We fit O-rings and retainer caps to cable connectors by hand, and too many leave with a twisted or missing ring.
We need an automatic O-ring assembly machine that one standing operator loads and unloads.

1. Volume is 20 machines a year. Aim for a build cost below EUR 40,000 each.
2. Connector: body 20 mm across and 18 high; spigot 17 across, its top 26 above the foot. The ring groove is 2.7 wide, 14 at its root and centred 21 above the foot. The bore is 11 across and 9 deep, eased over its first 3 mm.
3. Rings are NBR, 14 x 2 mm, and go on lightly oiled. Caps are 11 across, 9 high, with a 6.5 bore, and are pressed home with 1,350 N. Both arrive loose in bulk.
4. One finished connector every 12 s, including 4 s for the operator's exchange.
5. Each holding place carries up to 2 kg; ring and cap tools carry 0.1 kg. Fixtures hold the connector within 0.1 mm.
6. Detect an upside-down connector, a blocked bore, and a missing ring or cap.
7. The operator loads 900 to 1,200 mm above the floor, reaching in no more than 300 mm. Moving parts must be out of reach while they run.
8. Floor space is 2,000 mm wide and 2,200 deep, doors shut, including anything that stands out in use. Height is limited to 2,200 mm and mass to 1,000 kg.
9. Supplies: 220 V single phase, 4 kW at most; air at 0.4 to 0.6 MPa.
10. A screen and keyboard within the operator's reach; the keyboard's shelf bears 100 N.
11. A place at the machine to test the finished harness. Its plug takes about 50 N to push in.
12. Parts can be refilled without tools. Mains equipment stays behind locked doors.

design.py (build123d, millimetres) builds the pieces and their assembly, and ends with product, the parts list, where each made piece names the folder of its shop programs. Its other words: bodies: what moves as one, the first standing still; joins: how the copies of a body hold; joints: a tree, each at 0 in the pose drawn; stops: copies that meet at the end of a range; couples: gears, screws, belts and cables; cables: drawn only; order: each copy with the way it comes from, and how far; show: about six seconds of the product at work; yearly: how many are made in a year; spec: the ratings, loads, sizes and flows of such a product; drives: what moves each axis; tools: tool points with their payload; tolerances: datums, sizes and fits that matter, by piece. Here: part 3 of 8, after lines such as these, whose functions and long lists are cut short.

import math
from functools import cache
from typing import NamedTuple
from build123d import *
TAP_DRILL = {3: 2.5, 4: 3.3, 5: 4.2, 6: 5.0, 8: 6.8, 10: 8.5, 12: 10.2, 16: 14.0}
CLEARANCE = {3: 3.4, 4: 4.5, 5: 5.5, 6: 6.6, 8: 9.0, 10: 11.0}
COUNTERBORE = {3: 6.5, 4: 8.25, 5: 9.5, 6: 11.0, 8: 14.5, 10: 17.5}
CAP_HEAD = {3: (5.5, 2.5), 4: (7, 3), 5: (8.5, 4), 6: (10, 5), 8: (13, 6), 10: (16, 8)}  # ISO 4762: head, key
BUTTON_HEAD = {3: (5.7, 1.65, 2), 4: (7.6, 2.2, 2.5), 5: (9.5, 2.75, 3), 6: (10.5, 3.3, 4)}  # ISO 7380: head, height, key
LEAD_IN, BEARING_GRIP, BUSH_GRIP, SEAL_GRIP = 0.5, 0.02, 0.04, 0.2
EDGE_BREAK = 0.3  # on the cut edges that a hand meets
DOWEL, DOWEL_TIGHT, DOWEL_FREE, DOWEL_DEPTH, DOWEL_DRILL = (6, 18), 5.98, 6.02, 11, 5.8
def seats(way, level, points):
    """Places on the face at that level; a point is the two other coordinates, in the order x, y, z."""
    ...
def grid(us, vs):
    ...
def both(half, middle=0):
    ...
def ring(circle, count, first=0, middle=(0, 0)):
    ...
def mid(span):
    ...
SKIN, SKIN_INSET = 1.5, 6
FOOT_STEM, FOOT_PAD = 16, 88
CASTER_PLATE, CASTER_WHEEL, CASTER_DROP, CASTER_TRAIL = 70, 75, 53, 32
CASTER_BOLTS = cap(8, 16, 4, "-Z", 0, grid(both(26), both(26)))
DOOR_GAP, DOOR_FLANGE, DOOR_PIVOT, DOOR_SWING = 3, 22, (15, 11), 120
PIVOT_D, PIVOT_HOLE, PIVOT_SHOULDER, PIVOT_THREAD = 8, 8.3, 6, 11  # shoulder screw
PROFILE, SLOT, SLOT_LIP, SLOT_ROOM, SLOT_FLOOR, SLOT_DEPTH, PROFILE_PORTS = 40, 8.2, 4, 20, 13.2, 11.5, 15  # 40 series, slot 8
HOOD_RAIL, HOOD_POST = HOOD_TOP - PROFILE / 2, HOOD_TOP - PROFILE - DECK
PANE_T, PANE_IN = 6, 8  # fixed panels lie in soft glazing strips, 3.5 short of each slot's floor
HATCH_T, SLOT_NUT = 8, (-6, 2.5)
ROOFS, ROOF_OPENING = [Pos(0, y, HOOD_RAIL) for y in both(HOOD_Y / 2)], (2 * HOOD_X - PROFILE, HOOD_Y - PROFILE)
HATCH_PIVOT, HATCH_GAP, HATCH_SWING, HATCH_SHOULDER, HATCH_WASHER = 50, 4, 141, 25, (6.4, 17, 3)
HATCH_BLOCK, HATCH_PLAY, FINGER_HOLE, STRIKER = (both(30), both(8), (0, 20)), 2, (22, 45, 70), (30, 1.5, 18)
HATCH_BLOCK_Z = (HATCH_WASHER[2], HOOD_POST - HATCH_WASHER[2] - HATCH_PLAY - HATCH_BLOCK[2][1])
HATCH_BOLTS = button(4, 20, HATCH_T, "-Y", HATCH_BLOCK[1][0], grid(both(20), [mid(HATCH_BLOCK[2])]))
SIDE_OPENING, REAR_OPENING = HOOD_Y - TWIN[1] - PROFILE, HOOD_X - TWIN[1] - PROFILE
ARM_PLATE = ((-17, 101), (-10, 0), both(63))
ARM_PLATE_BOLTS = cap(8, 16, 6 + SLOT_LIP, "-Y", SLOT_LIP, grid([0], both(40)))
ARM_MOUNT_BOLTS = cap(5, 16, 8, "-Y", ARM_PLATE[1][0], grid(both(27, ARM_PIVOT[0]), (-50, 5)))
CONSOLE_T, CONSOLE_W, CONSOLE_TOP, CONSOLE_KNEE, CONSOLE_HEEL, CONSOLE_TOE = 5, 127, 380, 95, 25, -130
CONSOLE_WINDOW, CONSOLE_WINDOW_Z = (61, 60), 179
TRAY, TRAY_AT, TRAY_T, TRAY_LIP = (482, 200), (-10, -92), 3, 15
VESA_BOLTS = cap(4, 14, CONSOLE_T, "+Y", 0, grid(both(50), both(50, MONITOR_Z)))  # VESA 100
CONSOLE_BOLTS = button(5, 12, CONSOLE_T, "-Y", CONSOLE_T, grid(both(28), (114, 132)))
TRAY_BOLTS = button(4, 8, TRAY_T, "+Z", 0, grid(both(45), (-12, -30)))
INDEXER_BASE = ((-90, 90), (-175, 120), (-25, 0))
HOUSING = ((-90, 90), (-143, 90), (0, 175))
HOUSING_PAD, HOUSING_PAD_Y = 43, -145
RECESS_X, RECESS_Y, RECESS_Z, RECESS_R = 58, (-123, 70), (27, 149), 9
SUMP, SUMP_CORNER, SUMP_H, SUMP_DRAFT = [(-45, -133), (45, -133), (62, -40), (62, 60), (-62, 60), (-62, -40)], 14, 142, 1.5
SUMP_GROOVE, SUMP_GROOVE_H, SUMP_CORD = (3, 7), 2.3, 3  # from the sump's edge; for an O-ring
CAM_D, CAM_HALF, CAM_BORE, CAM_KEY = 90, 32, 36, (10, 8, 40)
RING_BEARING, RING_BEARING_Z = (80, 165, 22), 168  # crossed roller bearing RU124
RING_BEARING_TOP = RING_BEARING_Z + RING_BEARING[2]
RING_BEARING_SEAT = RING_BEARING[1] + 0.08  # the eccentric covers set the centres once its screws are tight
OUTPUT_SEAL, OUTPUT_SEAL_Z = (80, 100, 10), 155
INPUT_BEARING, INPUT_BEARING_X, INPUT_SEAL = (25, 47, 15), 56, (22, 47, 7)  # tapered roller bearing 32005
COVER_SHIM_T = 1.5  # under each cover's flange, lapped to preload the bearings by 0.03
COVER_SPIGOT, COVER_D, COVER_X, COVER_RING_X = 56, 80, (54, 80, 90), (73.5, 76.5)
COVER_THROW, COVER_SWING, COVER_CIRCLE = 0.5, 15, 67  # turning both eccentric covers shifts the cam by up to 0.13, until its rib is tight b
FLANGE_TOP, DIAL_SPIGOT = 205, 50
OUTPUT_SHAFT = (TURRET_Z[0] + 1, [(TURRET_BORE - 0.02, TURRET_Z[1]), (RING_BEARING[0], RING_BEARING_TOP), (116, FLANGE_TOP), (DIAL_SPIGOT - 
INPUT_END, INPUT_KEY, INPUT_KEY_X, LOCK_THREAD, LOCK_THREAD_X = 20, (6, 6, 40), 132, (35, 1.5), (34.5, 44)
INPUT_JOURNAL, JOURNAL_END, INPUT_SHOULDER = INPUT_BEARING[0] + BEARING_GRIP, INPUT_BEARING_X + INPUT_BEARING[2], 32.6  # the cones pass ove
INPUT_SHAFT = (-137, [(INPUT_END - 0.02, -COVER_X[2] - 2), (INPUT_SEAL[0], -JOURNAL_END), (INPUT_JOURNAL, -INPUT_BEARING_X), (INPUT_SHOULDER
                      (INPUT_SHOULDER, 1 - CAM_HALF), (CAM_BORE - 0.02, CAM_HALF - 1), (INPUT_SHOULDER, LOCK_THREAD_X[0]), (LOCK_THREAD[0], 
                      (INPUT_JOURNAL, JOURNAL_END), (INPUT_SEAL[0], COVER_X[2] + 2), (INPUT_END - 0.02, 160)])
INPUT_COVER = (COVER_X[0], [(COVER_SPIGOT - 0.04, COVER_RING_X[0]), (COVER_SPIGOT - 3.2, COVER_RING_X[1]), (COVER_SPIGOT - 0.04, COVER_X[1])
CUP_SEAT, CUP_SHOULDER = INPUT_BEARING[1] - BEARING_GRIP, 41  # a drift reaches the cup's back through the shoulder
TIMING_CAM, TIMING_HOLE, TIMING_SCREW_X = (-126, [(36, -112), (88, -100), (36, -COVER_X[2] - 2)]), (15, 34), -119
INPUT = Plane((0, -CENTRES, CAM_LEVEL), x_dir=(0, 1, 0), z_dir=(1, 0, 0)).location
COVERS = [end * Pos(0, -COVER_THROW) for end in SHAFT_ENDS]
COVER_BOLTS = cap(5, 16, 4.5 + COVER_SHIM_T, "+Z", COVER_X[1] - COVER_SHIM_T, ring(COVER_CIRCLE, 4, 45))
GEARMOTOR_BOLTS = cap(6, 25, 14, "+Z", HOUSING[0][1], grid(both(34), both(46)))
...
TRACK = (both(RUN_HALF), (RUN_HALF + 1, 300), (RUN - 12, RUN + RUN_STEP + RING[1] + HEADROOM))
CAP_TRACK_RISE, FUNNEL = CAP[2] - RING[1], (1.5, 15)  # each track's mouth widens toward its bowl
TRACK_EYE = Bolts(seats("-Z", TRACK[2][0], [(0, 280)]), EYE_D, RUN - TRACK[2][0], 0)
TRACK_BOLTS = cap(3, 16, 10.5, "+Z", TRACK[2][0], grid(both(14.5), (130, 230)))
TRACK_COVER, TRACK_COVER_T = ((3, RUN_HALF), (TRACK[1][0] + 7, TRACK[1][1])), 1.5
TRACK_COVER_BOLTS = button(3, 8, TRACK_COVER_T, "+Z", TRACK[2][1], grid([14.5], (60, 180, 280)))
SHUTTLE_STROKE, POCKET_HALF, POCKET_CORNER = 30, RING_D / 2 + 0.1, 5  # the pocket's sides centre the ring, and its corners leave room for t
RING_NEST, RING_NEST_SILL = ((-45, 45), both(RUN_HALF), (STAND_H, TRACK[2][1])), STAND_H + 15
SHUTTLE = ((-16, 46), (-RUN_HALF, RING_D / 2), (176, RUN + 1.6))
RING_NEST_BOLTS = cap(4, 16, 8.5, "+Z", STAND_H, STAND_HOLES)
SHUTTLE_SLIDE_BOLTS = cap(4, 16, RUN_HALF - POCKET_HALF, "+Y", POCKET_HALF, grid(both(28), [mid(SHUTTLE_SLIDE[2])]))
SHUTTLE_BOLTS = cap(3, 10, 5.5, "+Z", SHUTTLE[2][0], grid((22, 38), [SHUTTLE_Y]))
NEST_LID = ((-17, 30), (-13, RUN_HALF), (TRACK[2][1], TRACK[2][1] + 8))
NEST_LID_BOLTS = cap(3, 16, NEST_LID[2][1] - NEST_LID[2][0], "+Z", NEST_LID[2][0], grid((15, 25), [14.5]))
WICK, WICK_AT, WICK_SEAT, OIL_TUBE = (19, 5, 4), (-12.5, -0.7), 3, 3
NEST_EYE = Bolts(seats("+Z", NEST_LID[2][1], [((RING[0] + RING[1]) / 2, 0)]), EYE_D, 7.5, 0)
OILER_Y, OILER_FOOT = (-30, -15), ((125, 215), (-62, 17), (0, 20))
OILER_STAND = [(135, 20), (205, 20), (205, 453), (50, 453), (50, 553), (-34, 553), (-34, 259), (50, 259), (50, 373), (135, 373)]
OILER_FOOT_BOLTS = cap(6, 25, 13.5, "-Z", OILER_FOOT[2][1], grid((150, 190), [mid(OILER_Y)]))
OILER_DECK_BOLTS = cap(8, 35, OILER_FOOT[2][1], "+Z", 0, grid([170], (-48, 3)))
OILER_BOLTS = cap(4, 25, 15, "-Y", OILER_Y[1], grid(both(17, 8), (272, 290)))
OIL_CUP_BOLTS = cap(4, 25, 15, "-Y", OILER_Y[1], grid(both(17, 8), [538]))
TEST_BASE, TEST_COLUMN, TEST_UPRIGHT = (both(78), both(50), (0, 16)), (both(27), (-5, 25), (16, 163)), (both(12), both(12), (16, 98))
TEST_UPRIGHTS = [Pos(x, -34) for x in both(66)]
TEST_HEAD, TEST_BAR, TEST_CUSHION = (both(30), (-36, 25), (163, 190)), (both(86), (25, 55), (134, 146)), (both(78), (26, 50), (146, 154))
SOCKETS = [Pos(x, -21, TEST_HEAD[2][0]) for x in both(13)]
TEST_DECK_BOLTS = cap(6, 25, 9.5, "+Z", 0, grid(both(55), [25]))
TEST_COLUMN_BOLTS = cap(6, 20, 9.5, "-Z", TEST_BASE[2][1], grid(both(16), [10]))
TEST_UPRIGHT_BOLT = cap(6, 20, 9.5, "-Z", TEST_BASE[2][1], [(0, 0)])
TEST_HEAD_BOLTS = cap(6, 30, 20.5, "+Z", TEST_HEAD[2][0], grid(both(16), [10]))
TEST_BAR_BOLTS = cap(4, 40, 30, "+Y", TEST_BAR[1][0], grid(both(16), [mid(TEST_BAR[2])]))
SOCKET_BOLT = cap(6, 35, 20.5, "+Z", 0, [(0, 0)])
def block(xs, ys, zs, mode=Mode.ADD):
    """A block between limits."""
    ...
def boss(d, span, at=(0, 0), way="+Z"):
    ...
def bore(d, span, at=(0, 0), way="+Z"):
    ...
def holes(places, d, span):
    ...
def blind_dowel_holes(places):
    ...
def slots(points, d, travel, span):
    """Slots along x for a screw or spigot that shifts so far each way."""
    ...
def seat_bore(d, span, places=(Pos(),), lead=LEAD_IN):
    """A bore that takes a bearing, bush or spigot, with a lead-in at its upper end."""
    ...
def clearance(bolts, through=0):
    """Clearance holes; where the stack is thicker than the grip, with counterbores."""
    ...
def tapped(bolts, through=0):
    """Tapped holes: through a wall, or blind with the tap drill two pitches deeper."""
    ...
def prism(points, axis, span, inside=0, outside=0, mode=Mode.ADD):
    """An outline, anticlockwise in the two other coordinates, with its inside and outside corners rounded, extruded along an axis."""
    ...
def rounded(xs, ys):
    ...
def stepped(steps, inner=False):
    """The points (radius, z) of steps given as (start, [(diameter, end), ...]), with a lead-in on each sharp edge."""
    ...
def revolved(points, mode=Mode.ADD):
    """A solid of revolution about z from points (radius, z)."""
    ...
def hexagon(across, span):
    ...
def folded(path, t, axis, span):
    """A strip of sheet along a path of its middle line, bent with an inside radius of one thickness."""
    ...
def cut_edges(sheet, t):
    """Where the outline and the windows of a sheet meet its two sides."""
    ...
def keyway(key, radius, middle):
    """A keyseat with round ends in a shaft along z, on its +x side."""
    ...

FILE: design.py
def hatch(opening):
    """A flat leaf that reaches from its pivot along +x; turned round, it serves for the other hand."""
    free_edge, (finger, from_edge, level) = opening - HATCH_PIVOT - HATCH_GAP, FINGER_HOLE
    with BuildPart() as part:
        prism(rounded((HATCH_GAP - HATCH_PIVOT, free_edge), (HATCH_GAP, HOOD_POST - HATCH_GAP)), "Y", both(HATCH_T / 2), outside=3)
        clearance(HATCH_BOLTS.at(*[Pos(0, HATCH_T / 2 - HATCH_BLOCK[1][0], z) for z in HATCH_BLOCK_Z]))
        bore(finger, both(HATCH_T / 2), (free_edge - from_edge, level), "+Y")
    return part.part


@cache
def make_side_hatch():
    return hatch(SIDE_OPENING)


@cache
def make_rear_hatch():
    return hatch(REAR_OPENING)


@cache
def make_pivot_block():
    with BuildPart() as part:
        block(*HATCH_BLOCK)
        bore(PIVOT_HOLE, HATCH_BLOCK[2])
        tapped(HATCH_BOLTS, 2 * HATCH_BLOCK[1][1])
    return part.part


@cache
def make_roof_panel():
    with BuildPart() as part:
        with BuildSketch():
            RectangleRounded(*[size + 2 * PANE_IN for size in ROOF_OPENING], 3)
        extrude(amount=PANE_T / 2, both=True)
    return part.part


def make_arm_plate():
    with BuildPart() as part:
        block(*ARM_PLATE)
        clearance(ARM_PLATE_BOLTS, ARM_PLATE_BOLTS.grip + 4)
        tapped(ARM_MOUNT_BOLTS, -ARM_PLATE[1][0])
    return part.part


def make_console_bracket(brushed=True):
    t = CONSOLE_T
    with BuildPart() as part:
        folded([(t / 2, CONSOLE_TOP), (t / 2, CONSOLE_KNEE), (CONSOLE_HEEL, -t / 2), (CONSOLE_TOE, -t / 2)], t, "X", both(CONSOLE_W / 2))
        prism(rounded(both(CONSOLE_WINDOW[0] / 2), both(CONSOLE_WINDOW[1] / 2, CONSOLE_WINDOW_Z)), "Y", (0, t), outside=4, mode=Mode.SUBTRACT)
        clearance(VESA_BOLTS)
        clearance(CONSOLE_BOLTS)
        tapped(TRAY_BOLTS, t)
        if brushed:
            chamfer(cut_edges(part.part, t), EDGE_BREAK)
    return part.part


def make_keyboard_tray(brushed=True):
    t, xs, ys = TRAY_T, both(TRAY[0] / 2, TRAY_AT[0]), both(TRAY[1] / 2, TRAY_AT[1])
    with BuildPart() as part:
        folded([(ys[0] + t / 2, TRAY_LIP), (ys[0] + t / 2, t / 2), (ys[1] - t / 2, t / 2), (ys[1] - t / 2, TRAY_LIP)], t, "X", (xs[0], xs[1] - 3 * t))
        folded([(xs[0], t / 2), (xs[1] - t / 2, t / 2), (xs[1] - t / 2, TRAY_LIP + 6)], t, "Y", (ys[0] + 3 * t, ys[1] - 3 * t))
        clearance(TRAY_BOLTS)
        if brushed:
            chamfer(cut_edges(part.part, t), EDGE_BREAK)
    return part.part


# ---------------------------------------------------------------- Cam indexer


def sump_outline(out=0):
    with BuildSketch(mode=Mode.PRIVATE) as sketch:
        Polygon(*SUMP, align=None)
        fillet(sketch.vertices(), SUMP_CORNER)
        if out:
            offset(amount=out)
    return sketch.sketch


def sump():
    """The housing's inside as cast: open below, with draft."""
    with BuildPart(mode=Mode.PRIVATE) as room:
        extrude(sump_outline(), SUMP_H, taper=SUMP_DRAFT)
        fillet(room.faces().sort_by(Axis.Z)[-1].edges(), 5)
    return room.part


def make_indexer_housing():
    (x0, x1), (y0, y1), (_, top) = HOUSING
    room, groove = sump(), sump_outline(SUMP_GROOVE[1]) - sump_outline(SUMP_GROOVE[0])
    with BuildPart() as part:
        block(*HOUSING)
        block(both(HOUSING_PAD), (HOUSING_PAD_Y, y0), HOUSING[2])
        for xs in ((x0, -RECESS_X), (RECESS_X, x1)):
            for ys in ((y0 - 20, RECESS_Y[0]), (RECESS_Y[1], y1 + 20)):
                prism(rounded(ys, RECESS_Z), "X", xs, outside=RECESS_R, mode=Mode.SUBTRACT)
        add(room, mode=Mode.SUBTRACT)
        extrude(groove, SUMP_GROOVE_H, dir=(0, 0, 1), mode=Mode.SUBTRACT)
        seat_bore(RING_BEARING_SEAT, (RING_BEARING_Z, top))
        bore(128, (RING_BEARING_Z - 2, top))
        seat_bore(OUTPUT_SEAL[1], (OUTPUT_SEAL_Z, RING_BEARING_Z - 2))
        bore(OUTPUT_SEAL[0] + 4, (SUMP_H - 1, top))
        seat_bore(COVER_SPIGOT, (0, COVER_X[1] - COVER_SHIM_T), COVERS)
        holes(COVERS, COVER_D + 1, (COVER_X[1] - COVER_SHIM_T, COVER_X[2]))
        tapped(COVER_BOLTS.at(*COVERS))
        tapped(GEARMOTOR_BOLTS.at(INPUT))
        tapped(OUTER_RING_BOLTS)
        tapped(HOUSING_BOLTS)
        blind_dowel_holes(HOUSING_PINS)
        tapped(OIL_PLUGS, y1 - SUMP[3][1] + 4)
    return part.part


def make_indexer_base():
    with BuildPart() as part:
        block(*INDEXER_BASE)
        clearance(HOUSING_BOLTS, -INDEXER_BASE[2][0])
        clearance(INDEXER_BOLTS, -INDEXER_BASE[2][0])
        holes(HOUSING_PINS, DOWEL_TIGHT, INDEXER_BASE[2])
        holes(INDEXER_PINS, DOWEL_FREE, (0, -INDEXER_BASE[2][0]))
    return part.part


def make_output_shaft():
    with BuildPart() as part:
        revolved(stepped(OUTPUT_SHAFT))
        clearance(INNER_RING_BOLTS, FLANGE_TOP - RING_BEARING_TOP)
        tapped(TURRET_BOLTS)
        tapped(DIAL_BOLTS.at(Pos(0, 0, FLANGE_TOP)))
        holes(TURRET_PIN + [Pos(0, 0, FLANGE_TOP) * pin for pin in DIAL_PIN], DOWEL_TIGHT, (-12, 0))
    return part.part


def make_input_shaft():
    with BuildPart() as part:
        revolved(stepped(INPUT_SHAFT))
        keyway(CAM_KEY, CAM_BORE / 2, 0)
        keyway(INPUT_KEY, INPUT_END / 2, INPUT_KEY_X)
        block((INPUT_END / 2 - 1, INPUT_END), both(INPUT_END), both(5, TIMING_SCREW_X), Mode.SUBTRACT)
    return part.part


@cache
def make_input_cover():
    """Its bores lie off the spigot's axis, and it turns under its screws in curved slots."""
    inner, flange, outer = COVER_X
    shaft = Pos(0, COVER_THROW)
    with BuildPart() as part:
        revolved(stepped(INPUT_COVER))
        holes([shaft], CUP_SHOULDER, (inner, outer))
        seat_bore(CUP_SEAT, (-JOURNAL_END, -inner), [shaft * Rot(0, 180, 0)])
        seat_bore(INPUT_SEAL[1], (outer - INPUT_SEAL[2], outer), [shaft])
        for width, floor in ((CLEARANCE[COVER_BOLTS.d], flange), (COUNTERBORE[COVER_BOLTS.d], flange + COVER_BOLTS.grip - COVER_SHIM_T)):
            with BuildSketch(Plane.XY.offset(floor)):
                with BuildLine(mode=Mode.PRIVATE):
                    swing = CenterArc((0, 0), COVER_CIRCLE / 2, 45 - COVER_SWING, 2 * COVER_SWING)
                with PolarLocations(0, len(COVER_BOLTS.seats)):
                    SlotArc(swing, width)
            extrude(amount=outer - floor, mode=Mode.SUBTRACT)
    return part.part


@cache
def make_cover_shim():
    with BuildPart() as part:
        with BuildSketch(Plane.XY.offset(COVER_X[1])):
            Circle(COVER_D / 2)
            Circle(COVER_SPIGOT / 2 + 0.25, mode=Mode.SUBTRACT)
        extrude(amount=-COVER_SHIM_T)
        clearance(COVER_BOLTS)
    return part.part


def make_timing_cam():
    span = (TIMING_CAM[0], TIMING_CAM[1][-1][1])
    with BuildPart() as part:
        revolved(stepped(TIMING_CAM))
        revolved(stepped((span[0], [(INPUT_END, span[1])]), inner=True), Mode.SUBTRACT)
        bore(TIMING_HOLE[0], span, (TIMING_HOLE[1], 0))  # it faces the switch in the middle of the dwell
        bore(6, (0, INPUT_END), (0, TIMING_SCREW_X), "+X")
    return part.part

# ---------------------------------------------------------------- Dial


def make_dial():
    with BuildPart() as part:
        with BuildSketch():
            Circle(DIAL_D / 2)
            Circle(DIAL_SPIGOT / 2, mode=Mode.SUBTRACT)
        extrude(amount=DIAL_T)
        clearance(DIAL_BOLTS)
        tapped(TOOL_PLATE_BOLTS, DIAL_T)
        holes(DIAL_PIN, DOWEL_FREE, (0, DIAL_T))
        holes(STOP_HOLES, STOP_HOLE, (0, DIAL_T))
        holes(TOOL_PLATE_PINS, DOWEL_TIGHT, (-DIAL_T, 0))
    return part.part


def make_tool_plate():
    with BuildPart() as part:
        with BuildSketch(Plane.XY.offset(DIAL_T)):
            Circle(TOOL_PLATE_D / 2)
            Circle(TOOL_PLATE_HOLE / 2, mode=Mode.SUBTRACT)
        extrude(amount=DIAL_T)
        chamfer(part.edges().filter_by(GeomType.CIRCLE).sort_by(SortBy.RADIUS)[-2:], EDGE_BREAK)
        clearance(TOOL_PLATE_BOLTS, DIAL_T)
        holes(TOOL_PLATE_PINS, DOWEL_FREE, (0, DIAL_T))
        for bolts in (NEST_BOLTS.at(*NESTS), TABLE_LEGS, DIAL_BOX_BOLTS.at(MANIFOLD_AT, DIAL_IO_AT)):
            tapped(bolts, DIAL_T)
        holes([nest * pin for nest in NESTS for pin in NEST_PINS], DOWEL_TIGHT, (-DIAL_T, 0))
    return part.part


@cache
def make_nest_base():
    t = NEST_BASE[2][1]
    with BuildPart() as part:
        prism(rounded(*NEST_BASE[:2]), "Z", NEST_BASE[2], outside=6)
        clearance(NEST_BOLTS)
        clearance(INSERT_BOLTS, t)
        clearance(NEST_POST_BOLT, t)
        tapped(EJECTOR_BOLTS, t)
        holes(NEST_PINS, DOWEL_FREE, (0, t))
        holes(INSERT_PINS, DOWEL_TIGHT, (-t, 0))
    return part.part


@cache
def make_nest_insert():
    top = NEST_INSERT[2][1]
    with BuildPart() as part:
        prism(rounded(*NEST_INSERT[:2]), "Z", NEST_INSERT[2], outside=3)
        seat_bore(NEST_SEAT, (NEST_SEAT_Z, top), lead=SEAT_LEAD_IN)
        with BuildSketch(Plane.XY.offset(NEST_SEAT_Z)):
            SlotOverall(*SUCTION_GROOVE[:2])
        extrude(amount=-SUCTION_GROOVE[2], mode=Mode.SUBTRACT)
        block((0, NEST_INSERT[0][1]), both(NEST_SLOT / 2), (NEST_SLOT_Z, top), Mode.SUBTRACT)  # the harness lies here
        bore(SUCTION_D, (-6, -NEST_INSERT[0][0]), (0, SUCTION_Z), "-X")  # a seated connector shuts it
        bore(SUCTION_D, (SUCTION_Z, NEST_SEAT_Z))
        tapped(INSERT_BOLTS)
        blind_dowel_holes(INSERT_PINS)
    return part.part


@cache
def make_nest_post():
    with BuildPart() as part:
        revolved(stepped(NEST_POST))
        tapped(NEST_POST_BOLT.at(Pos(-NEST_POST_X, 0)))
    return part.part


def make_union_table():
    with BuildPart() as part:
        with BuildSketch(Plane.XY.offset(TABLE_Z)):
            Circle(TABLE_D / 2)
            Circle(22 / 2, mode=Mode.SUBTRACT)
        extrude(amount=TABLE_T)
        clearance(TABLE_BOLTS)
        clearance(UNION_BOLTS)
    return part.part


def make_torque_arm():
    with BuildPart() as part:
        prism(TORQUE_ARM, "Z", TORQUE_ARM_Z, inside=10)
        clearance(TORQUE_ARM_BOLTS)
        tapped(FORK_BOLTS, 12)
    return part.part


def make_torque_fork():
    with BuildPart() as part:
        with BuildSketch(Plane.XZ.offset(-FORK_Y)):
            with Locations((0, mid(FORK_Z))):
                RectangleRounded(FORK_W, FORK_Z[1] - FORK_Z[0], 1.5)
            with Locations((0, UNION_LUG_Z + 15)):
                SlotOverall(FORK_SLOT[1], FORK_SLOT[0], rotation=90, mode=Mode.SUBTRACT)
        extrude(amount=FORK_T)
        clearance(FORK_BOLTS)
    return part.part


# ---------------------------------------------------------------- Belt boxes


def belt_box(span, centres, bolts):
    wall = BELT_BOX_WALL
    with BuildPart() as part:
        block(span, both(BELT_BOX_HALF), (0, BELT_BOX_H))
        prism(rounded((span[0] + wall, span[1] - wall), both(BELT_BOX_HALF - wall)), "Z", (BELT_BOX_FLOOR, BELT_BOX_H), outside=BELT_BOX_CORNER + 0.5, mode=Mode.SUBTRACT)
        bore(LOCK_NUT_ROOM, (0, BELT_BOX_FLOOR))
        slots([(-centres, 0)], MOTOR_PILOT + 0.2, BELT_TAKE_UP, (0, BELT_BOX_FLOOR))
        slots([(seat.position.X - centres, seat.position.Y) for seat in MOTOR_BOLTS.seats], CLEARANCE[MOTOR_BOLTS.d], BELT_TAKE_UP, (0, BELT_BOX_FLOOR))
        clearance(bolts, BELT_BOX_FLOOR - bolts.seats[0].position.Z)
        tapped(lid_bolts(span))
    return part.part


def make_press_belt_box():
    return belt_box(PRESS_BOX, PRESS_CENTRES, PRESS_HEAD_BOLTS.at(Pos(0, 0, -PRESS_HEAD_TOP)))


@cache
def make_axis_belt_box():
    return belt_box(AXIS_BOX, AXIS_CENTRES, AXIS_BOX_BOLTS)


@cache
def make_nut_bar():
    length, width, t = NUT_BAR
    with BuildPart() as part:
        block(both(length / 2), both(width / 2), (0, t))
        tapped(MOTOR_BOLTS._replace(seats=MOTOR_BOLTS.seats[:2]).within(NUT_BARS[1]), t)
    return part.part


def belt_lid(span):
    with BuildPart() as part:
        prism(rounded(span, both(BELT_BOX_HALF)), "Z", (BELT_BOX_H, BELT_BOX_H + LID_T), outside=1)
        clearance(lid_bolts(span))
    return part.part


def make_press_belt_lid():
    return belt_lid(PRESS_BOX)


@cache
def make_axis_belt_lid():
    return belt_lid(AXIS_BOX)


# ---------------------------------------------------------------- Press and anvil


def make_press_foot():
    with BuildPart() as part:
        block(*PRESS_FOOT)
        clearance(COLUMN_FOOT_BOLTS, PRESS_FOOT[2][1] - PRESS_FOOT[2][0])
        clearance(PRESS_FOOT_BOLTS)
        holes(PRESS_PINS, DOWEL_FREE, (0, PRESS_FOOT_BOLTS.grip))
    return part.part


def make_press_column():
    with BuildPart() as part:
        block(*PRESS_COLUMN)
        tapped(COLUMN_FOOT_BOLTS)
        tapped(COLUMN_TOP_BOLTS)
    return part.part


def make_press_plate():
    (px, py), (cx, cy, _), span = PRESS_PAD, PRESS_COLUMN, (-PRESS_PLATE_T, 0)
    with BuildPart() as part:
        prism([(-px, -py), (px, -py), (px, py), (cx[1], cy[1]), (cx[0], cy[1]), (cx[0], cy[0]), (-px, py)], "Z", span, inside=20, outside=3)
        bore(PRESS_THROAT, span)
        holes(seats("+Z", 0, GUIDE_RODS), ROD_BUSH[1], span)
        clearance(COLUMN_TOP_BOLTS)
        clearance(NOSE_BOLTS, PRESS_TUBE_FOOT + PRESS_PLATE_T)
        tapped(NECK_BOLTS, PRESS_PLATE_T)
    return part.part


def make_press_neck():
    (px, _), (cx, cy, (_, low)) = PRESS_PAD, PRESS_COLUMN
    with BuildPart() as part:
        prism([(-px, NECK_Y), (px - 3, NECK_Y), (cx[1], cy[1]), (cx[0], cy[1]), (cx[0], cy[0])], "Z", (low, low + NECK_T), outside=3)
        clearance(COLUMN_TOP_BOLTS)
        clearance(NECK_BOLTS)
    return part.part


def make_press_nose():
    with BuildPart() as part:
        prism(rounded(both(NOSE / 2), both(NOSE / 2)), "Z", (0, PRESS_TUBE_FOOT), outside=4)
        revolved(stepped((0, [(PILOT_D, NOSE_H)])))
        seat_bore(RAM_BUSH[1], (NOSE_H - RAM_BUSH[2], NOSE_H))
        bore(RAM_BUSH[0] + 1, (0, NOSE_H))
        clearance(NOSE_BOLTS)
    return part.part


def make_press_tube():
    with BuildPart() as part:
        with BuildSketch(Plane.XY.offset(PRESS_TUBE_FOOT)):
            RectangleRounded(PRESS_TUBE, PRESS_TUBE, 4)
            Circle(PRESS_BORE / 2, mode=Mode.SUBTRACT)
            with GridLocations(2 * TIE, 2 * TIE, 2, 2):
                Circle(TAP_DRILL[5] / 2, mode=Mode.SUBTRACT)
            with PolarLocations(PRESS_TUBE / 2, 4), GridLocations(0, 2 * TUBE_GROOVE_X, 1, 2):
                Rectangle(2 * TUBE_GROOVE[1], TUBE_GROOVE[0], mode=Mode.SUBTRACT)
        extrude(amount=PRESS_TUBE_TOP - PRESS_TUBE_FOOT)
        seat_bore(PILOT_SEAT, (-PILOT_H - 1, 0), seats("-Z", PRESS_TUBE_FOOT, [(0, 0)]) + seats("+Z", PRESS_TUBE_TOP, [(0, 0)]))
        tapped(NOSE_BOLTS)
        tapped(PRESS_HEAD_BOLTS)
    return part.part


def make_press_head():
    with BuildPart() as part:
        prism(rounded(both(PRESS_TUBE / 2), both(PRESS_TUBE / 2)), "Z", (PRESS_TUBE_TOP, PRESS_HEAD_TOP), outside=4)
        revolved(stepped((PRESS_TUBE_TOP - PILOT_H, [(PILOT_D, PRESS_HEAD_TOP)])))
        seat_bore(THRUST_BEARING[1], (PRESS_HEAD_TOP - THRUST_SEAT, PRESS_HEAD_TOP))
        bore(LOCK_NUT_ROOM, (PRESS_TUBE_TOP - PILOT_H, PRESS_HEAD_TOP))
        clearance(PRESS_HEAD_BOLTS)
        tapped(NAME_PLATE_BOLTS)
    return part.part


def make_head_plaque():
    with BuildPart() as part:
        prism(rounded(NAME_PLATE[0], NAME_PLATE[2]), "Y", NAME_PLATE[1], outside=1)
        clearance(NAME_PLATE_BOLTS)
    return part.part


def make_ram():
    with BuildPart() as part:
        revolved(stepped(RAM))
        revolved([(RAM_BORE[1][0][0] / 2, RAM_BORE[0]), *stepped(RAM_BORE, inner=True)[2:]], Mode.SUBTRACT)
        tapped(RAM_BOLT)
        tapped(NUT_BOLTS.at(Pos(0, 0, RAM_TOP)))
    return part.part


def make_ram_coupling():
    with BuildPart() as part:
        revolved(stepped(COUPLING))
        revolved(stepped(COUPLING_BORE, inner=True), Mode.SUBTRACT)
    return part.part


def make_guide_plate():
    t = GUIDE_PLATE[2][1] - GUIDE_PLATE[2][0]
    with BuildPart() as part:
        block(*GUIDE_PLATE)
        clearance(RAM_BOLT, RAM[0] - GUIDE_PLATE[2][0])
        clearance(GUIDE_ROD_BOLTS, t)
        clearance(CELL_BOLTS, t)
    return part.part


def make_punch():
    with BuildPart() as part:
        revolved(stepped(PUNCH))
        clearance(PUNCH_BOLTS)
    return part.part


def make_backup_base():
    t = BACKUP_BASE[2][1]
    with BuildPart() as part:
        block(*BACKUP_BASE)
        clearance(BACKUP_BOLTS, t)
        clearance(RISER_BOLTS, BACKUP_RISER[2][1])
        bore(SENSOR_ROD_D + 0.2, (0, t), SENSOR_ROD_AT)
        tapped(SENSOR_ROD_SCREW, SENSOR_ROD_SCREW.length + 2)
        tapped(BACKUP_PLATE_BOLTS)
        tapped(DWELL_BRACKET_BOLTS)
    return part.part


def make_backup_riser():
    with BuildPart() as part:
        block(*BACKUP_RISER)
        clearance(RISER_BOLTS)
    return part.part


def make_anvil():
    with BuildPart() as part:
        revolved(stepped(ANVIL))
        clearance(ANVIL_BOLT, ANVIL[1][-1][1] - ANVIL_Z + ANVIL_SHIM[2])
    return part.part


def make_backup_plate():
    with BuildPart() as part:
        block(*BACKUP_PLATE)
        clearance(BACKUP_PLATE_BOLTS, 12)
        tapped(AMPLIFIER_BOLTS, 12)
    return part.part


def make_sensor_rod():
    with BuildPart() as part:
        boss(SENSOR_ROD_D, SENSOR_ROD_Z)
        tapped(SENSOR_ARM_BOLT.within(Pos(*SENSOR_ROD_AT)))
    return part.part


def make_sensor_arm():
    with BuildPart() as part:
        block(*SENSOR_ARM)
        clearance(SENSOR_ARM_BOLT)
        bore(12.5, SENSOR_ARM[2], (STOP_SENSOR_X, SENSOR_ROD_AT[1]))
    return part.part


def make_dwell_bracket():
    t, x, foot = DWELL_BRACKET_T, DWELL_BRACKET_X, BACKUP_BASE[2][1]
    with BuildPart() as part:
        folded([(x - DWELL_BRACKET_FOOT, foot + t / 2), (x + t / 2, foot + t / 2), (x + t / 2, DWELL_SENSOR_AT[1] + 15)], t, "Y", both(DWELL_BRACKET_W / 2, DWELL_SENSOR_AT[0]))
        clearance(DWELL_BRACKET_BOLTS)
        bore(12.5, (x, x + t), DWELL_SENSOR_AT, "+X")
    return part.part


# ---------------------------------------------------------------- Linear axes


def beam(length, rail):
    """The features that both beams have."""
    block((0, length), (0, BEAM_T), both(BEAM_H / 2))
    tapped(rail_bolts(rail).at(*rail_places(length, rail)))
    clearance(BEARING_BLOCK_BOLTS, BEAM_T)
    clearance(TAIL_BLOCK_BOLTS.at(Pos(length, 0)), BEAM_T)
    holes(rail_pins(length) + block_pins(length), DOWEL_TIGHT, both(BEAM_T))


def make_transfer_beam():
    with BuildPart() as part:
        beam(TRANSFER_L, TRANSFER_RAIL)
        tapped(TRANSFER_POST_BOLTS.at(*TRANSFER_POSTS).within(TRANSFER))
        tapped(SWITCH_RAIL_BOLTS.at(*SWITCH_RAILS))
    return part.part


def make_traverse_beam():
    with BuildPart() as part:
        beam(TRAVERSE_L, TRAVERSE_RAIL)
        tapped(PILLAR_BOLTS.at(*PILLARS).within(TRAVERSE))
        tapped(TORQUE_ARM_BOLTS.at(UNION).within(TRAVERSE))
        tapped(HOSE_TRAY_BOLTS)
    return part.part


@cache
def make_bearing_block():
    with BuildPart() as part:
        block((0, BEARING_BLOCK_L), (BLOCK_Y, 0), both(BLOCK_HALF))
        seat_bore(THRUST_BEARING[1], (-THRUST_SEAT, 0), [ALONG_SCREW])
        holes([ALONG_SCREW], LOCK_NUT_ROOM, (-BEARING_BLOCK_L, 0))
        tapped(AXIS_BOX_BOLTS.at(ALONG_SCREW))
        tapped(BEARING_BLOCK_BOLTS)
        blind_dowel_holes(BEARING_BLOCK_PINS)
        tapped(COVER_BOLTS_MOTOR)
        tapped(HEAD_BUFFER)
    return part.part


@cache
def make_tail_block():
    with BuildPart() as part:
        block((-TAIL_BLOCK_L, 0), (BLOCK_Y, 0), both(BLOCK_HALF))
        seat_bore(TAIL_SEAT, (TAIL_BLOCK_L - TAIL_BEARING[2] - 1, TAIL_BLOCK_L), [ALONG_SCREW])
        holes([ALONG_SCREW], 22, (0, TAIL_BLOCK_L))
        tapped(TAIL_BLOCK_BOLTS)
        blind_dowel_holes(TAIL_BLOCK_PINS)
        tapped(COVER_BOLTS_TAIL)
        tapped(TAIL_BUFFER)
    return part.part


@cache
def make_saddle():
    """Its two ears reach round the cover; the boss behind holds the ball nut."""
    ears, front, back, tail = SADDLE_Y
    xs, nut = both(SADDLE_HALF), Pos(-SADDLE_HALF, 0) * ALONG_SCREW
    with BuildPart() as part:
        block(xs, (ears, back), both(BEAM_H / 2))
        block(xs, (ears, front), both(SADDLE_EAR), Mode.SUBTRACT)
        block(xs, (back, tail), both(SADDLE_BOSS))
        seat_bore(NUT_D + 0.05, (-NUT_L - 2, 0), [nut])
        holes([nut], SCREW_D + 2, (-2 * SADDLE_HALF, 0))
        tapped(NUT_BOLTS.at(nut))
        clearance(SADDLE_BOLTS, back - ears)
        tapped(EAR_BOLTS)
        tapped(FLAG_BOLTS)
    return part.part


def make_switch_flag():
    t, level = FLAG_T, BEAM_H / 2
    with BuildPart() as part:
        folded([(SADDLE_Y[1], level + t / 2), (FLAG_Y - t / 2, level + t / 2), (FLAG_Y - t / 2, FLAG_TOP)], t, "X", FLAG_X)
        clearance(FLAG_BOLTS)
    return part.part


def axis_cover(length):
    with BuildPart() as part:
        prism(rounded((0, length), both(COVER_H / 2)), "Y", (BLOCK_Y - COVER_T, BLOCK_Y), outside=2)
        clearance(COVER_BOLTS_MOTOR)
        clearance(COVER_BOLTS_TAIL.at(Pos(length, 0)))
    return part.part


def make_transfer_cover():
    return axis_cover(TRANSFER_L)


def make_traverse_cover():
    return axis_cover(TRAVERSE_L)


@cache
def make_switch_rail():
    length, width, height = SWITCH_RAIL
    with BuildPart() as part:
        block(both(length / 2), both(width / 2), (0, height))
        clearance(SWITCH_RAIL_BOLTS, height)
        tapped(SWITCH_RAIL_HOLES, width)
        tapped(SWITCH_BOLTS.at(*[Pos(x, 0) for x in SWITCH_X]), height)
    return part.part


def make_transfer_post():
    with BuildPart() as part:
        block(*TRANSFER_POST)
        clearance(TRANSFER_POST_BOLTS, TRANSFER_POST[1][1])
        tapped(TRANSFER_FOOT_BOLTS)
        tapped(CHAIN_SHELF_BOLTS)
    return part.part


def make_cranked_post():
    xs, (front, rear), (low, top) = TRANSFER_POST
    with BuildPart() as part:
        prism([(POST_CRANK, low), (rear + POST_CRANK, low), (rear + POST_CRANK, top), (front, top), (front, POST_CRANK_Z), (POST_CRANK, POST_CRANK_Z)], "X", xs, inside=8.5)
        clearance(TRANSFER_POST_BOLTS, rear + POST_CRANK)
        tapped(TRANSFER_FOOT_BOLTS.at(Pos(0, POST_CRANK)))
        tapped(CHAIN_SHELF_BOLTS)
    return part.part


@cache
def make_transfer_foot():
    with BuildPart() as part:
        block(*TRANSFER_FOOT)
        clearance(TRANSFER_FOOT_BOLTS, TRANSFER_FOOT[2][1])
        clearance(TRANSFER_DECK_BOLTS)
        holes([TRANSFER_PIN], DOWEL_FREE, TRANSFER_FOOT[2])
    return part.part


def make_chain_shelf():
    t = CHAIN_SHELF[2][1] - CHAIN_SHELF[2][0]
    with BuildPart() as part:
        block(*CHAIN_SHELF[:2], (-t, 0))
        clearance(CHAIN_SHELF_BOLTS.at(*TRANSFER_POSTS).within(CHAIN_AT), t)
        tapped(CHAIN_FIXED_BOLTS.within(CHAIN_AT), t)
        bore(28, (-t, 0), CHAIN_PLUG)
    return part.part


@cache
def make_pillar():
    with BuildPart() as part:
        block(*PILLAR)
        clearance(PILLAR_BOLTS, -PILLAR[1][0])
        clearance(GUSSET_BOLTS, -PILLAR[1][0])
        tapped(PILLAR_FOOT_BOLTS)
    return part.part


@cache
def make_gusset():
    face, foot = PILLAR[1][0], PILLAR_FOOT[2][1]
    with BuildPart() as part:
        prism([(face, foot), (face, GUSSET_TOP), (face - GUSSET_TIP, GUSSET_TOP), (face - GUSSET_FOOT, foot + 18), (face - GUSSET_FOOT, foot)], "X", both(GUSSET_T / 2))
        tapped(GUSSET_BOLTS)
        tapped(GUSSET_FOOT_BOLTS)
    return part.part


@cache
def make_pillar_foot():
    t = PILLAR_FOOT[2][1]
    with BuildPart() as part:
        block(*PILLAR_FOOT)
        for bolts in (PILLAR_FOOT_BOLTS, GUSSET_FOOT_BOLTS, PILLAR_DECK_BOLTS):
            clearance(bolts, t)
        holes([PILLAR_PIN], DOWEL_FREE, (0, t))
    return part.part


def make_hose_tray():
    t, level = HOSE_TRAY_T, BEAM_H / 2
    with BuildPart() as part:
        folded([(HOSE_TRAY_Y[0], level + t / 2), (HOSE_TRAY_Y[1] - t / 2, level + t / 2), (HOSE_TRAY_Y[1] - t / 2, level + HOSE_TRAY_LIP)], t, "X", HOSE_TRAY_X)
        clearance(HOSE_TRAY_BOLTS)
        bore(HOSE_TRAY_HOLE[2], (level, level + t), HOSE_TRAY_HOLE[:2])
        clearance(HOSE_CLAMP_BOLTS.at(HOSE_CLAMP))
    return part.part


# ---------------------------------------------------------------- Heads


def make_carrier_plate():
    with BuildPart() as part:
        block(*CARRIER)
        clearance(EAR_BOLTS.at(SADDLES["transfer"]).within(HEAD), HEAD_T)
        tapped(CROSS_SHELF_BOLTS)
        tapped(CHAIN_BRACKET_BOLTS, HEAD_T)
    return part.part


def make_cross_shelf():
    with BuildPart() as part:
        block(*CROSS_SHELF)
        clearance(CROSS_SHELF_BOLTS, HEAD_T)
        clearance(CROSS_BOLTS, HEAD_T)
    return part.part


def make_chain_bracket():
    t, (left, right, toe), (low, high) = CHAIN_BRACKET_T, CHAIN_BRACKET_X, CHAIN_BRACKET_Z
    top = CHAIN_HIGH - CHAIN_LOOP_H / 2 - HEAD.position.Z - t / 2
    with BuildPart() as part:
        folded([(EAR_FACE + t / 2, low), (EAR_FACE + t / 2, top), (CHAIN_Y[1] - TOOL_LINE, top)], t, "X", (left, right))
        block((right, toe), (EAR_FACE, EAR_FACE + t), (low, high))
        clearance(CHAIN_BRACKET_BOLTS)
        tapped(CHAIN_MOVING_BOLTS.within(HEAD), t)
    return part.part

def make_head_plate():
    with BuildPart() as part:
        prism(HEAD_PLATE, "Y", HEAD_PLATE_Y, inside=HEAD_PLATE_CORNER)
        for bolts in (HEAD_PLATE_BOLTS, SLIDE_BOLTS.at(PICK_SLIDE), GUIDED_BOLTS.at(PLACE_LIFT), BORE_CAMERA_BOLTS.at(BORE_CAMERA)):
            clearance(bolts, HEAD_T)
        tapped(HEAD_VALVE_BOLTS.at(HEAD_VALVE), HEAD_T)
    return part.part


def make_sensor_plate():
    with BuildPart() as part:
        block(*STOP_PLATE)
        holes(seats("+Z", 0, grid(HANGER_Y, [0])), CLEARANCE[5], STOP_PLATE[2])
        clearance(PART_SENSOR_BOLTS.at(*PART_SENSORS))
    return part.part


def make_ring_head_plate():
    with BuildPart() as part:
        prism(RING_PLATE, "Y", RING_PLATE_Y, inside=4.5)
        clearance(EAR_BOLTS.at(SADDLES["traverse"]).within(RING_HEAD), HEAD_T)
        clearance(RING_BLOCK_BOLTS, HEAD_T)
        tapped(HEAD_VALVE_BOLTS.at(RING_VALVE), HEAD_T)
    return part.part


def make_ring_head_block():
    with BuildPart() as part:
        block(*RING_BLOCK)
        clearance(SLIDE_BOLTS.at(RING_SLIDE), HEAD_T)
        tapped(RING_BLOCK_BOLTS)
    return part.part


@cache
def make_gripper_plate():
    with BuildPart() as part:
        block(*GRIPPER_PLATE)
        clearance(GRIPPER_BOLTS, GRIPPER_PLATE[2][1])
        clearance(HANGER_BOLTS)
    return part.part


def finger(tip):
    """The outline of a finger whose toe ends at x = tip."""
    inner, outer, top = JAW_X[1], JAW_X[1] + FINGER_T, JAW_Z[1] - 0.8
    return [(outer, top), (inner, top), (inner, FINGER_KNEE + 1), (FINGER_HEEL - 4.5, FINGER_TOE + FINGER_T), (tip, FINGER_TOE + FINGER_T), (tip, FINGER_TOE), (FINGER_HEEL, FINGER_TOE), (outer, FINGER_KNEE)]


@cache
def make_cap_finger():
    with BuildPart() as part:
        prism(finger(FINGER_TIP), "Y", both(FINGER_W / 2), inside=3.5)
        prism(VEE, "Z", (FINGER_TOE, FINGER_TOE + FINGER_T), outside=VEE_ROOT, mode=Mode.SUBTRACT)
        clearance(FINGER_BOLTS)
    return part.part


def blade_finger(blade, width):
    """A finger with a blade under its toe, which grips from inside."""
    with BuildPart() as part:
        prism(finger(blade[0][0]), "Y", both(width / 2), inside=3.5)
        block(*blade)
        clearance(FINGER_BOLTS)
    return part.part


@cache
def make_pick_finger():
    return blade_finger(PICK_TIP, FINGER_W)


@cache
def make_spreader_finger():
    return blade_finger(SPREADER_TIP, SPREADER_W)


def make_stripper():
    d, level, ys = STRIPPER_KNUCKLE
    with BuildPart() as part:
        block(*STRIPPER_FOOT)
        block(both(d / 2), ys, (STRIPPER_FOOT[2][0], level))
        boss(d, ys, (0, level), "+Y")
        block(STRIPPER_FOOT[0], ys, (STRIPPER_TOP, level + d), Mode.SUBTRACT)
        with BuildSketch(Plane.XY.offset(STRIPPER_FOOT[2][0])):
            Circle(STRIPPER_HOLE / 2)  # the spigot and its fitted ring pass here, the blades in the slots
            for turn in (45, 135):
                SlotOverall(*STRIPPER_SLOT, rotation=turn)
        extrude(amount=STRIPPER_FOOT[2][1] - STRIPPER_FOOT[2][0], mode=Mode.SUBTRACT)
        clearance(STRIPPER_BOLT, STRIPPER_TOP - STRIPPER_FOOT[2][0])
    return part.part


# ---------------------------------------------------------------- Feeders and stands


@cache
def make_stand():
    h = STAND_HALF
    with BuildPart() as part:
        prism([(STAND_TOE, 0), (h, 0), (h, STAND_H), (-h, STAND_H), (-h, STAND_FOOT_T), (STAND_TOE, STAND_FOOT_T)], "X", both(h), inside=STAND_FILLET)
        clearance(STAND_BOLTS)
        tapped(SEPARATOR_BOLTS)
    return part.part


def make_ring_nest():
    """It carries the shuttle's slide; the rings come in through the notch in its wall, which shuts the pocket at the pick point."""
    xs, ys, (low, top) = RING_NEST
    with BuildPart() as part:
        block(xs, ys, (low, RING_NEST_SILL))
        block(xs, (POCKET_HALF, ys[1]), (low, top))
        block(both(RING_RUN_W / 2), ys, (RUN + RUN_STEP / 2, top), Mode.SUBTRACT)
        clearance(RING_NEST_BOLTS, RING_NEST_SILL - low)
        clearance(SHUTTLE_SLIDE_BOLTS)
        tapped(NEST_LID_BOLTS)
    return part.part


def make_ring_shuttle():
    with BuildPart() as part:
        block(*SHUTTLE)
        prism(rounded(both(RING_RUN_W / 2), (-POCKET_HALF, RUN_HALF)), "Z", (RUN, SHUTTLE[2][1]), outside=POCKET_CORNER, mode=Mode.SUBTRACT)
        holes(seats("+Z", RUN, TIP_HOLES), TIP_HOLE[0], (-TIP_HOLE[1], 0))
        clearance(SHUTTLE_BOLTS, SHUTTLE[2][1] - SHUTTLE[2][0])
    return part.part


def make_nest_lid():
    low, top = NEST_LID[2]
    with BuildPart() as part:
        block(*NEST_LID)
        with BuildSketch(Plane.XY.offset(low)):
            with Locations(WICK_AT):
                SlotOverall(*WICK[:2], rotation=90)
        extrude(amount=WICK_SEAT, mode=Mode.SUBTRACT)
        bore(OIL_TUBE - 0.1, (low, top), WICK_AT)
        tapped(NEST_EYE, top - low)
        clearance(NEST_LID_BOLTS)
    return part.part


def cap_pocket_block():
    top = TRACK[2][1]
    block(both(RUN_HALF), both(RUN_HALF), (STAND_H, top))
    clearance(SEPARATOR_BOLTS, top - STAND_H)


def make_cap_nest():
    """The dead end of the cap track; the track's vibrator rests while the first cap is lifted out."""
    with BuildPart() as part:
        cap_pocket_block()
        with BuildSketch(Plane.XY.offset(RUN)):
            with Locations((0, RUN_HALF)):
                SlotCenterToCenter(2 * RUN_HALF, CAP_RUN_W, rotation=90)
        extrude(amount=TRACK[2][1] - RUN, mode=Mode.SUBTRACT)
    return part.part


def make_midway_nest():
    """Its round pocket centres the cap for the second gripper."""
    with BuildPart() as part:
        cap_pocket_block()
        seat_bore(MIDWAY_POCKET, (RUN, TRACK[2][1]))
    return part.part


def feed_track(width, rise):
    (start, end), (low, top), (flare, mouth) = TRACK[1], (TRACK[2][0], TRACK[2][1] + rise), FUNNEL
    side = [(width / 2, start), (width / 2, end - mouth), (width / 2 + flare, end)]
    with BuildPart() as part:
        block(*TRACK[:2], (low, top))
        prism([*side, *[(-x, y) for x, y in side[::-1]]], "Z", (RUN + RUN_STEP, top), mode=Mode.SUBTRACT)
        clearance(TRACK_BOLTS, top - low)
        tapped(TRACK_COVER_BOLTS.at(Pos(0, 0, rise)))
        tapped(TRACK_EYE, top - low)
    return part.part


def make_ring_track():
    return feed_track(RING_RUN_W, 0)


def make_cap_track():
    return feed_track(CAP_RUN_W, CAP_TRACK_RISE)


@cache
def make_track_cover():
    with BuildPart() as part:
        prism(rounded(*TRACK_COVER), "Z", (TRACK[2][1], TRACK[2][1] + TRACK_COVER_T), outside=2)
        clearance(TRACK_COVER_BOLTS)
    return part.part


def make_oiler_stand():
    with BuildPart() as part:
        prism(OILER_STAND, "Y", OILER_Y, inside=10, outside=2)
        clearance(OILER_BOLTS)
        clearance(OIL_CUP_BOLTS)
        tapped(OILER_FOOT_BOLTS)
    return part.part


def make_oiler_foot():
    with BuildPart() as part:
        block(*OILER_FOOT)
        clearance(OILER_FOOT_BOLTS, OILER_FOOT[2][1])
        clearance(OILER_DECK_BOLTS)
    return part.part


def make_test_base():
    with BuildPart() as part:
        block(*TEST_BASE)
        for bolts in (TEST_DECK_BOLTS, TEST_COLUMN_BOLTS, TEST_UPRIGHT_BOLT.at(*TEST_UPRIGHTS)):
            clearance(bolts, TEST_BASE[2][1])
    return part.part


def make_test_column():
    with BuildPart() as part:
        block(*TEST_COLUMN)
        for bolts in (TEST_COLUMN_BOLTS, TEST_HEAD_BOLTS, TEST_BAR_BOLTS):
            tapped(bolts)
    return part.part


@cache
def make_test_upright():
    with BuildPart() as part:
        block(*TEST_UPRIGHT)
        tapped(TEST_UPRIGHT_BOLT)
    return part.part


def make_test_head():
    with BuildPart() as part:
        block(*TEST_HEAD)
        for bolts in (TEST_HEAD_BOLTS, SOCKET_BOLT.at(*SOCKETS)):
            clearance(bolts, TEST_HEAD[2][1] - TEST_HEAD[2][0])
    return part.part


def make_harness_bar():
    with BuildPart() as part:
        block(*TEST_BAR)
        clearance(TEST_BAR_BOLTS)
    return part.part


def make_harness_cushion():
    with BuildPart() as part:
        prism(rounded(*TEST_CUSHION[:2]), "Z", TEST_CUSHION[2], outside=4)
    return part.part


# ================================================================ Bought parts, to their catalogue sizes

# ---------------------------------------------------------------- Standard parts


@cache
def make_screw(d, length):
    head, key = CAP_HEAD[d]
    with BuildPart() as part:
        revolved([(0.39 * d, -length), (d / 2, 0.11 * d - length), (d / 2, 0), (head / 2, 0), (head / 2, 0.9 * d), (head / 2 - 0.1 * d, d)])
        extrude(*hexagon(key, (0.45 * d, d)), mode=Mode.SUBTRACT)
    return part.part


@cache
def make_button_screw(d, length):
    head, height, key = BUTTON_HEAD[d]
    with BuildPart() as part:
        revolved([(0.39 * d, -length), (d / 2, 0.11 * d - length), (d / 2, 0), (head / 2, 0), (head / 2, 0.15 * height), (0.42 * head, 0.55 * height), (0.22 * head, height)])
        extrude(*hexagon(key * 0.8, (0.4 * height, height)), mode=Mode.SUBTRACT)
    return part.part


@cache
def make_tapping_screw():
    with BuildPart() as part:
        revolved([(0.5, -6.5), (1.45, -4.5), (1.45, 0), (2.8, 0), (2.8, 1.2), (1.6, 2.2)])
    return part.part


@cache
def make_pin(d, length):
    """A dowel, standing on z = 0."""
    with BuildPart() as part:
        revolved([(0.4 * d, 0), (d / 2, 0.1 * d), (d / 2, length - 0.1 * d), (0.4 * d, length)])
    return part.part


@cache
def make_diamond_pin():
    """A dowel whose upper half is relieved, so that it locates along y only."""
    d, length = DOWEL
    pin = make_pin(d, length)
    with BuildPart() as part:
        add(pin)
        with BuildSketch(Plane.XY.offset(length / 2)):
            Circle(d)
            Polygon((0.4 * d, 0), (0, 0.75 * d), (-0.4 * d, 0), (0, -0.75 * d), align=None, mode=Mode.SUBTRACT)
        extrude(amount=length / 2, mode=Mode.SUBTRACT)
    return part.part


@cache
def make_set_screw(d, length):
    with BuildPart() as part:
        revolved([(0.4 * d, -length), (d / 2, 0.1 * d - length), (d / 2, 0)])
        extrude(*hexagon(d / 2, (-d / 2, 0)), mode=Mode.SUBTRACT)
    return part.part


@cache
def make_nut(d, across, height):
    with BuildPart() as part:
        extrude(*hexagon(across, (0, height)))
        bore(d, (0, height))
    return part.part


@cache
def make_sleeve(inside, outside, length):
    """A washer, bush or bearing ring, standing on z = 0."""
    with BuildPart() as part:
        boss(outside, (0, length))
        bore(inside, (0, length))
    return part.part


@cache
def make_lip_seal(inside, outside, width):
    with BuildPart() as part:
        boss(outside + SEAL_GRIP, (0, width))
        bore(outside - 4, (0, width - 2))
        boss(inside + 4, (1.5, width))
        bore(inside, (0, width))
    return part.part


@cache
def make_o_ring(inside, cord):
    with BuildPart() as part:
        Torus((inside + cord) / 2, cord / 2)
    return part.part


@cache
def make_key(width, height, length):
    """DIN 6885 A, lying along z with its back on x = 0."""
    with BuildPart() as part:
        with BuildSketch(Plane.YZ):
            SlotOverall(length, width, rotation=90)
        extrude(amount=height)
    return part.part


@cache
def make_hex_spacer(length, stud):
    with BuildPart() as part:
        extrude(*hexagon(8, (0, length)))
        boss(5, (-stud, 0))
        bore(5, (length - 12, length))
    return part.part


# ---------------------------------------------------------------- Cabinet and hood fittings


@cache
def make_foot():
    with BuildPart() as part:
        revolved([(FOOT_PAD / 2 - 3, 0), (FOOT_PAD / 2 - 3, 4), (FOOT_PAD / 2, 5), (FOOT_PAD / 2, 18), (FOOT_PAD / 2 - 12, 32), (14, 36), (FOOT_STEM / 2, 36), (FOOT_STEM / 2, 175)])
        extrude(*hexagon(27, (35, 48)))
        holes(seats("+Z", 0, ring(FOOT_PAD - 20, 2)), 14, (20, 36))  # recesses for floor anchors
    return part.part


@cache
def make_caster_plate():
    with BuildPart() as part:
        prism(rounded(both(CASTER_PLATE / 2), both(CASTER_PLATE / 2)), "Z", (-CASTER_BOLTS.grip, 0), outside=8)
        boss(56, (-12.5, 0))
        clearance(CASTER_BOLTS)
    return part.part


@cache
def make_caster_fork():
    with BuildPart() as part:
        prism([(-32, -12.5), (-32, -18), (CASTER_TRAIL - 11, -CASTER_DROP - 9), (CASTER_TRAIL + 13, -CASTER_DROP - 9), (CASTER_TRAIL + 15, -32), (78, -27), (78, -12.5)], "Y", both(16), outside=2)
        block((-40, 80), both(13.5), (-70, -15), Mode.SUBTRACT)
        prism([(74, -27), (118, -10), (118, -6), (74, -13)], "Y", both(15))  # the brake pedal
        boss(10, both(16), (CASTER_TRAIL, -CASTER_DROP), "+Y")
        for side in ((-21, -16), (16, 21)):
            prism(ring(19, 6, middle=(CASTER_TRAIL, -CASTER_DROP)), "Y", side)  # the axle's head and nut
        for side in ((-17.5, -16), (16, 17.5)):
            boss(8, side, (69, -20), "+Y")  # the pedal's rivet
    return part.part


@cache
def make_caster_wheel():
    with BuildPart() as part:
        boss(CASTER_WHEEL, both(13), (CASTER_TRAIL, -CASTER_DROP), "+Y")
        fillet(part.edges().filter_by(GeomType.CIRCLE), 5)
        bore(10, both(13), (CASTER_TRAIL, -CASTER_DROP), "+Y")
        for side in ((-13, -10), (10, 13)):
            with BuildSketch(Plane.XZ.offset(side[0])), Locations((CASTER_TRAIL, -CASTER_DROP)):
                Circle(CASTER_WHEEL / 2 - 11)
                Circle(11, mode=Mode.SUBTRACT)
            extrude(amount=side[1] - side[0], mode=Mode.SUBTRACT)  # the web between tyre and hub
    return part.part


@cache
def make_shoulder_screw(shoulder):
    with BuildPart() as part:
        revolved([(2.5, -PIVOT_THREAD), (3, 0.5 - PIVOT_THREAD), (3, 0), (PIVOT_D / 2, 0), (PIVOT_D / 2, shoulder), (6.5, shoulder), (6.5, shoulder + 5.5)])
        extrude(*hexagon(4, (shoulder + 2.5, shoulder + 5.5)), mode=Mode.SUBTRACT)
    return part.part


@cache
def make_striker():
    width, t, height = STRIKER
    with BuildPart() as part:
        prism(rounded(both(width / 2), both(height / 2, -15)), "Y", (SKIN - DOOR_PIVOT[1] - t, SKIN - DOOR_PIVOT[1]), outside=2)
    return part.part


@cache
def make_hatch_stop():
    """A strip that slides into a post's slot, whose face is x = 0; the hatch shuts on its lip."""
    leaf, length = HATCH_BLOCK[1][0], both(HOOD_POST / 2)
    with BuildPart() as part:
        block((-SLOT_LIP - 2.5, -SLOT_LIP), both(7), length)
        block((-SLOT_LIP, 0), both(4), length)
        block((0, 2), (leaf, 7), length)
        block((0, 14), (leaf, leaf + 2), length)
    return part.part
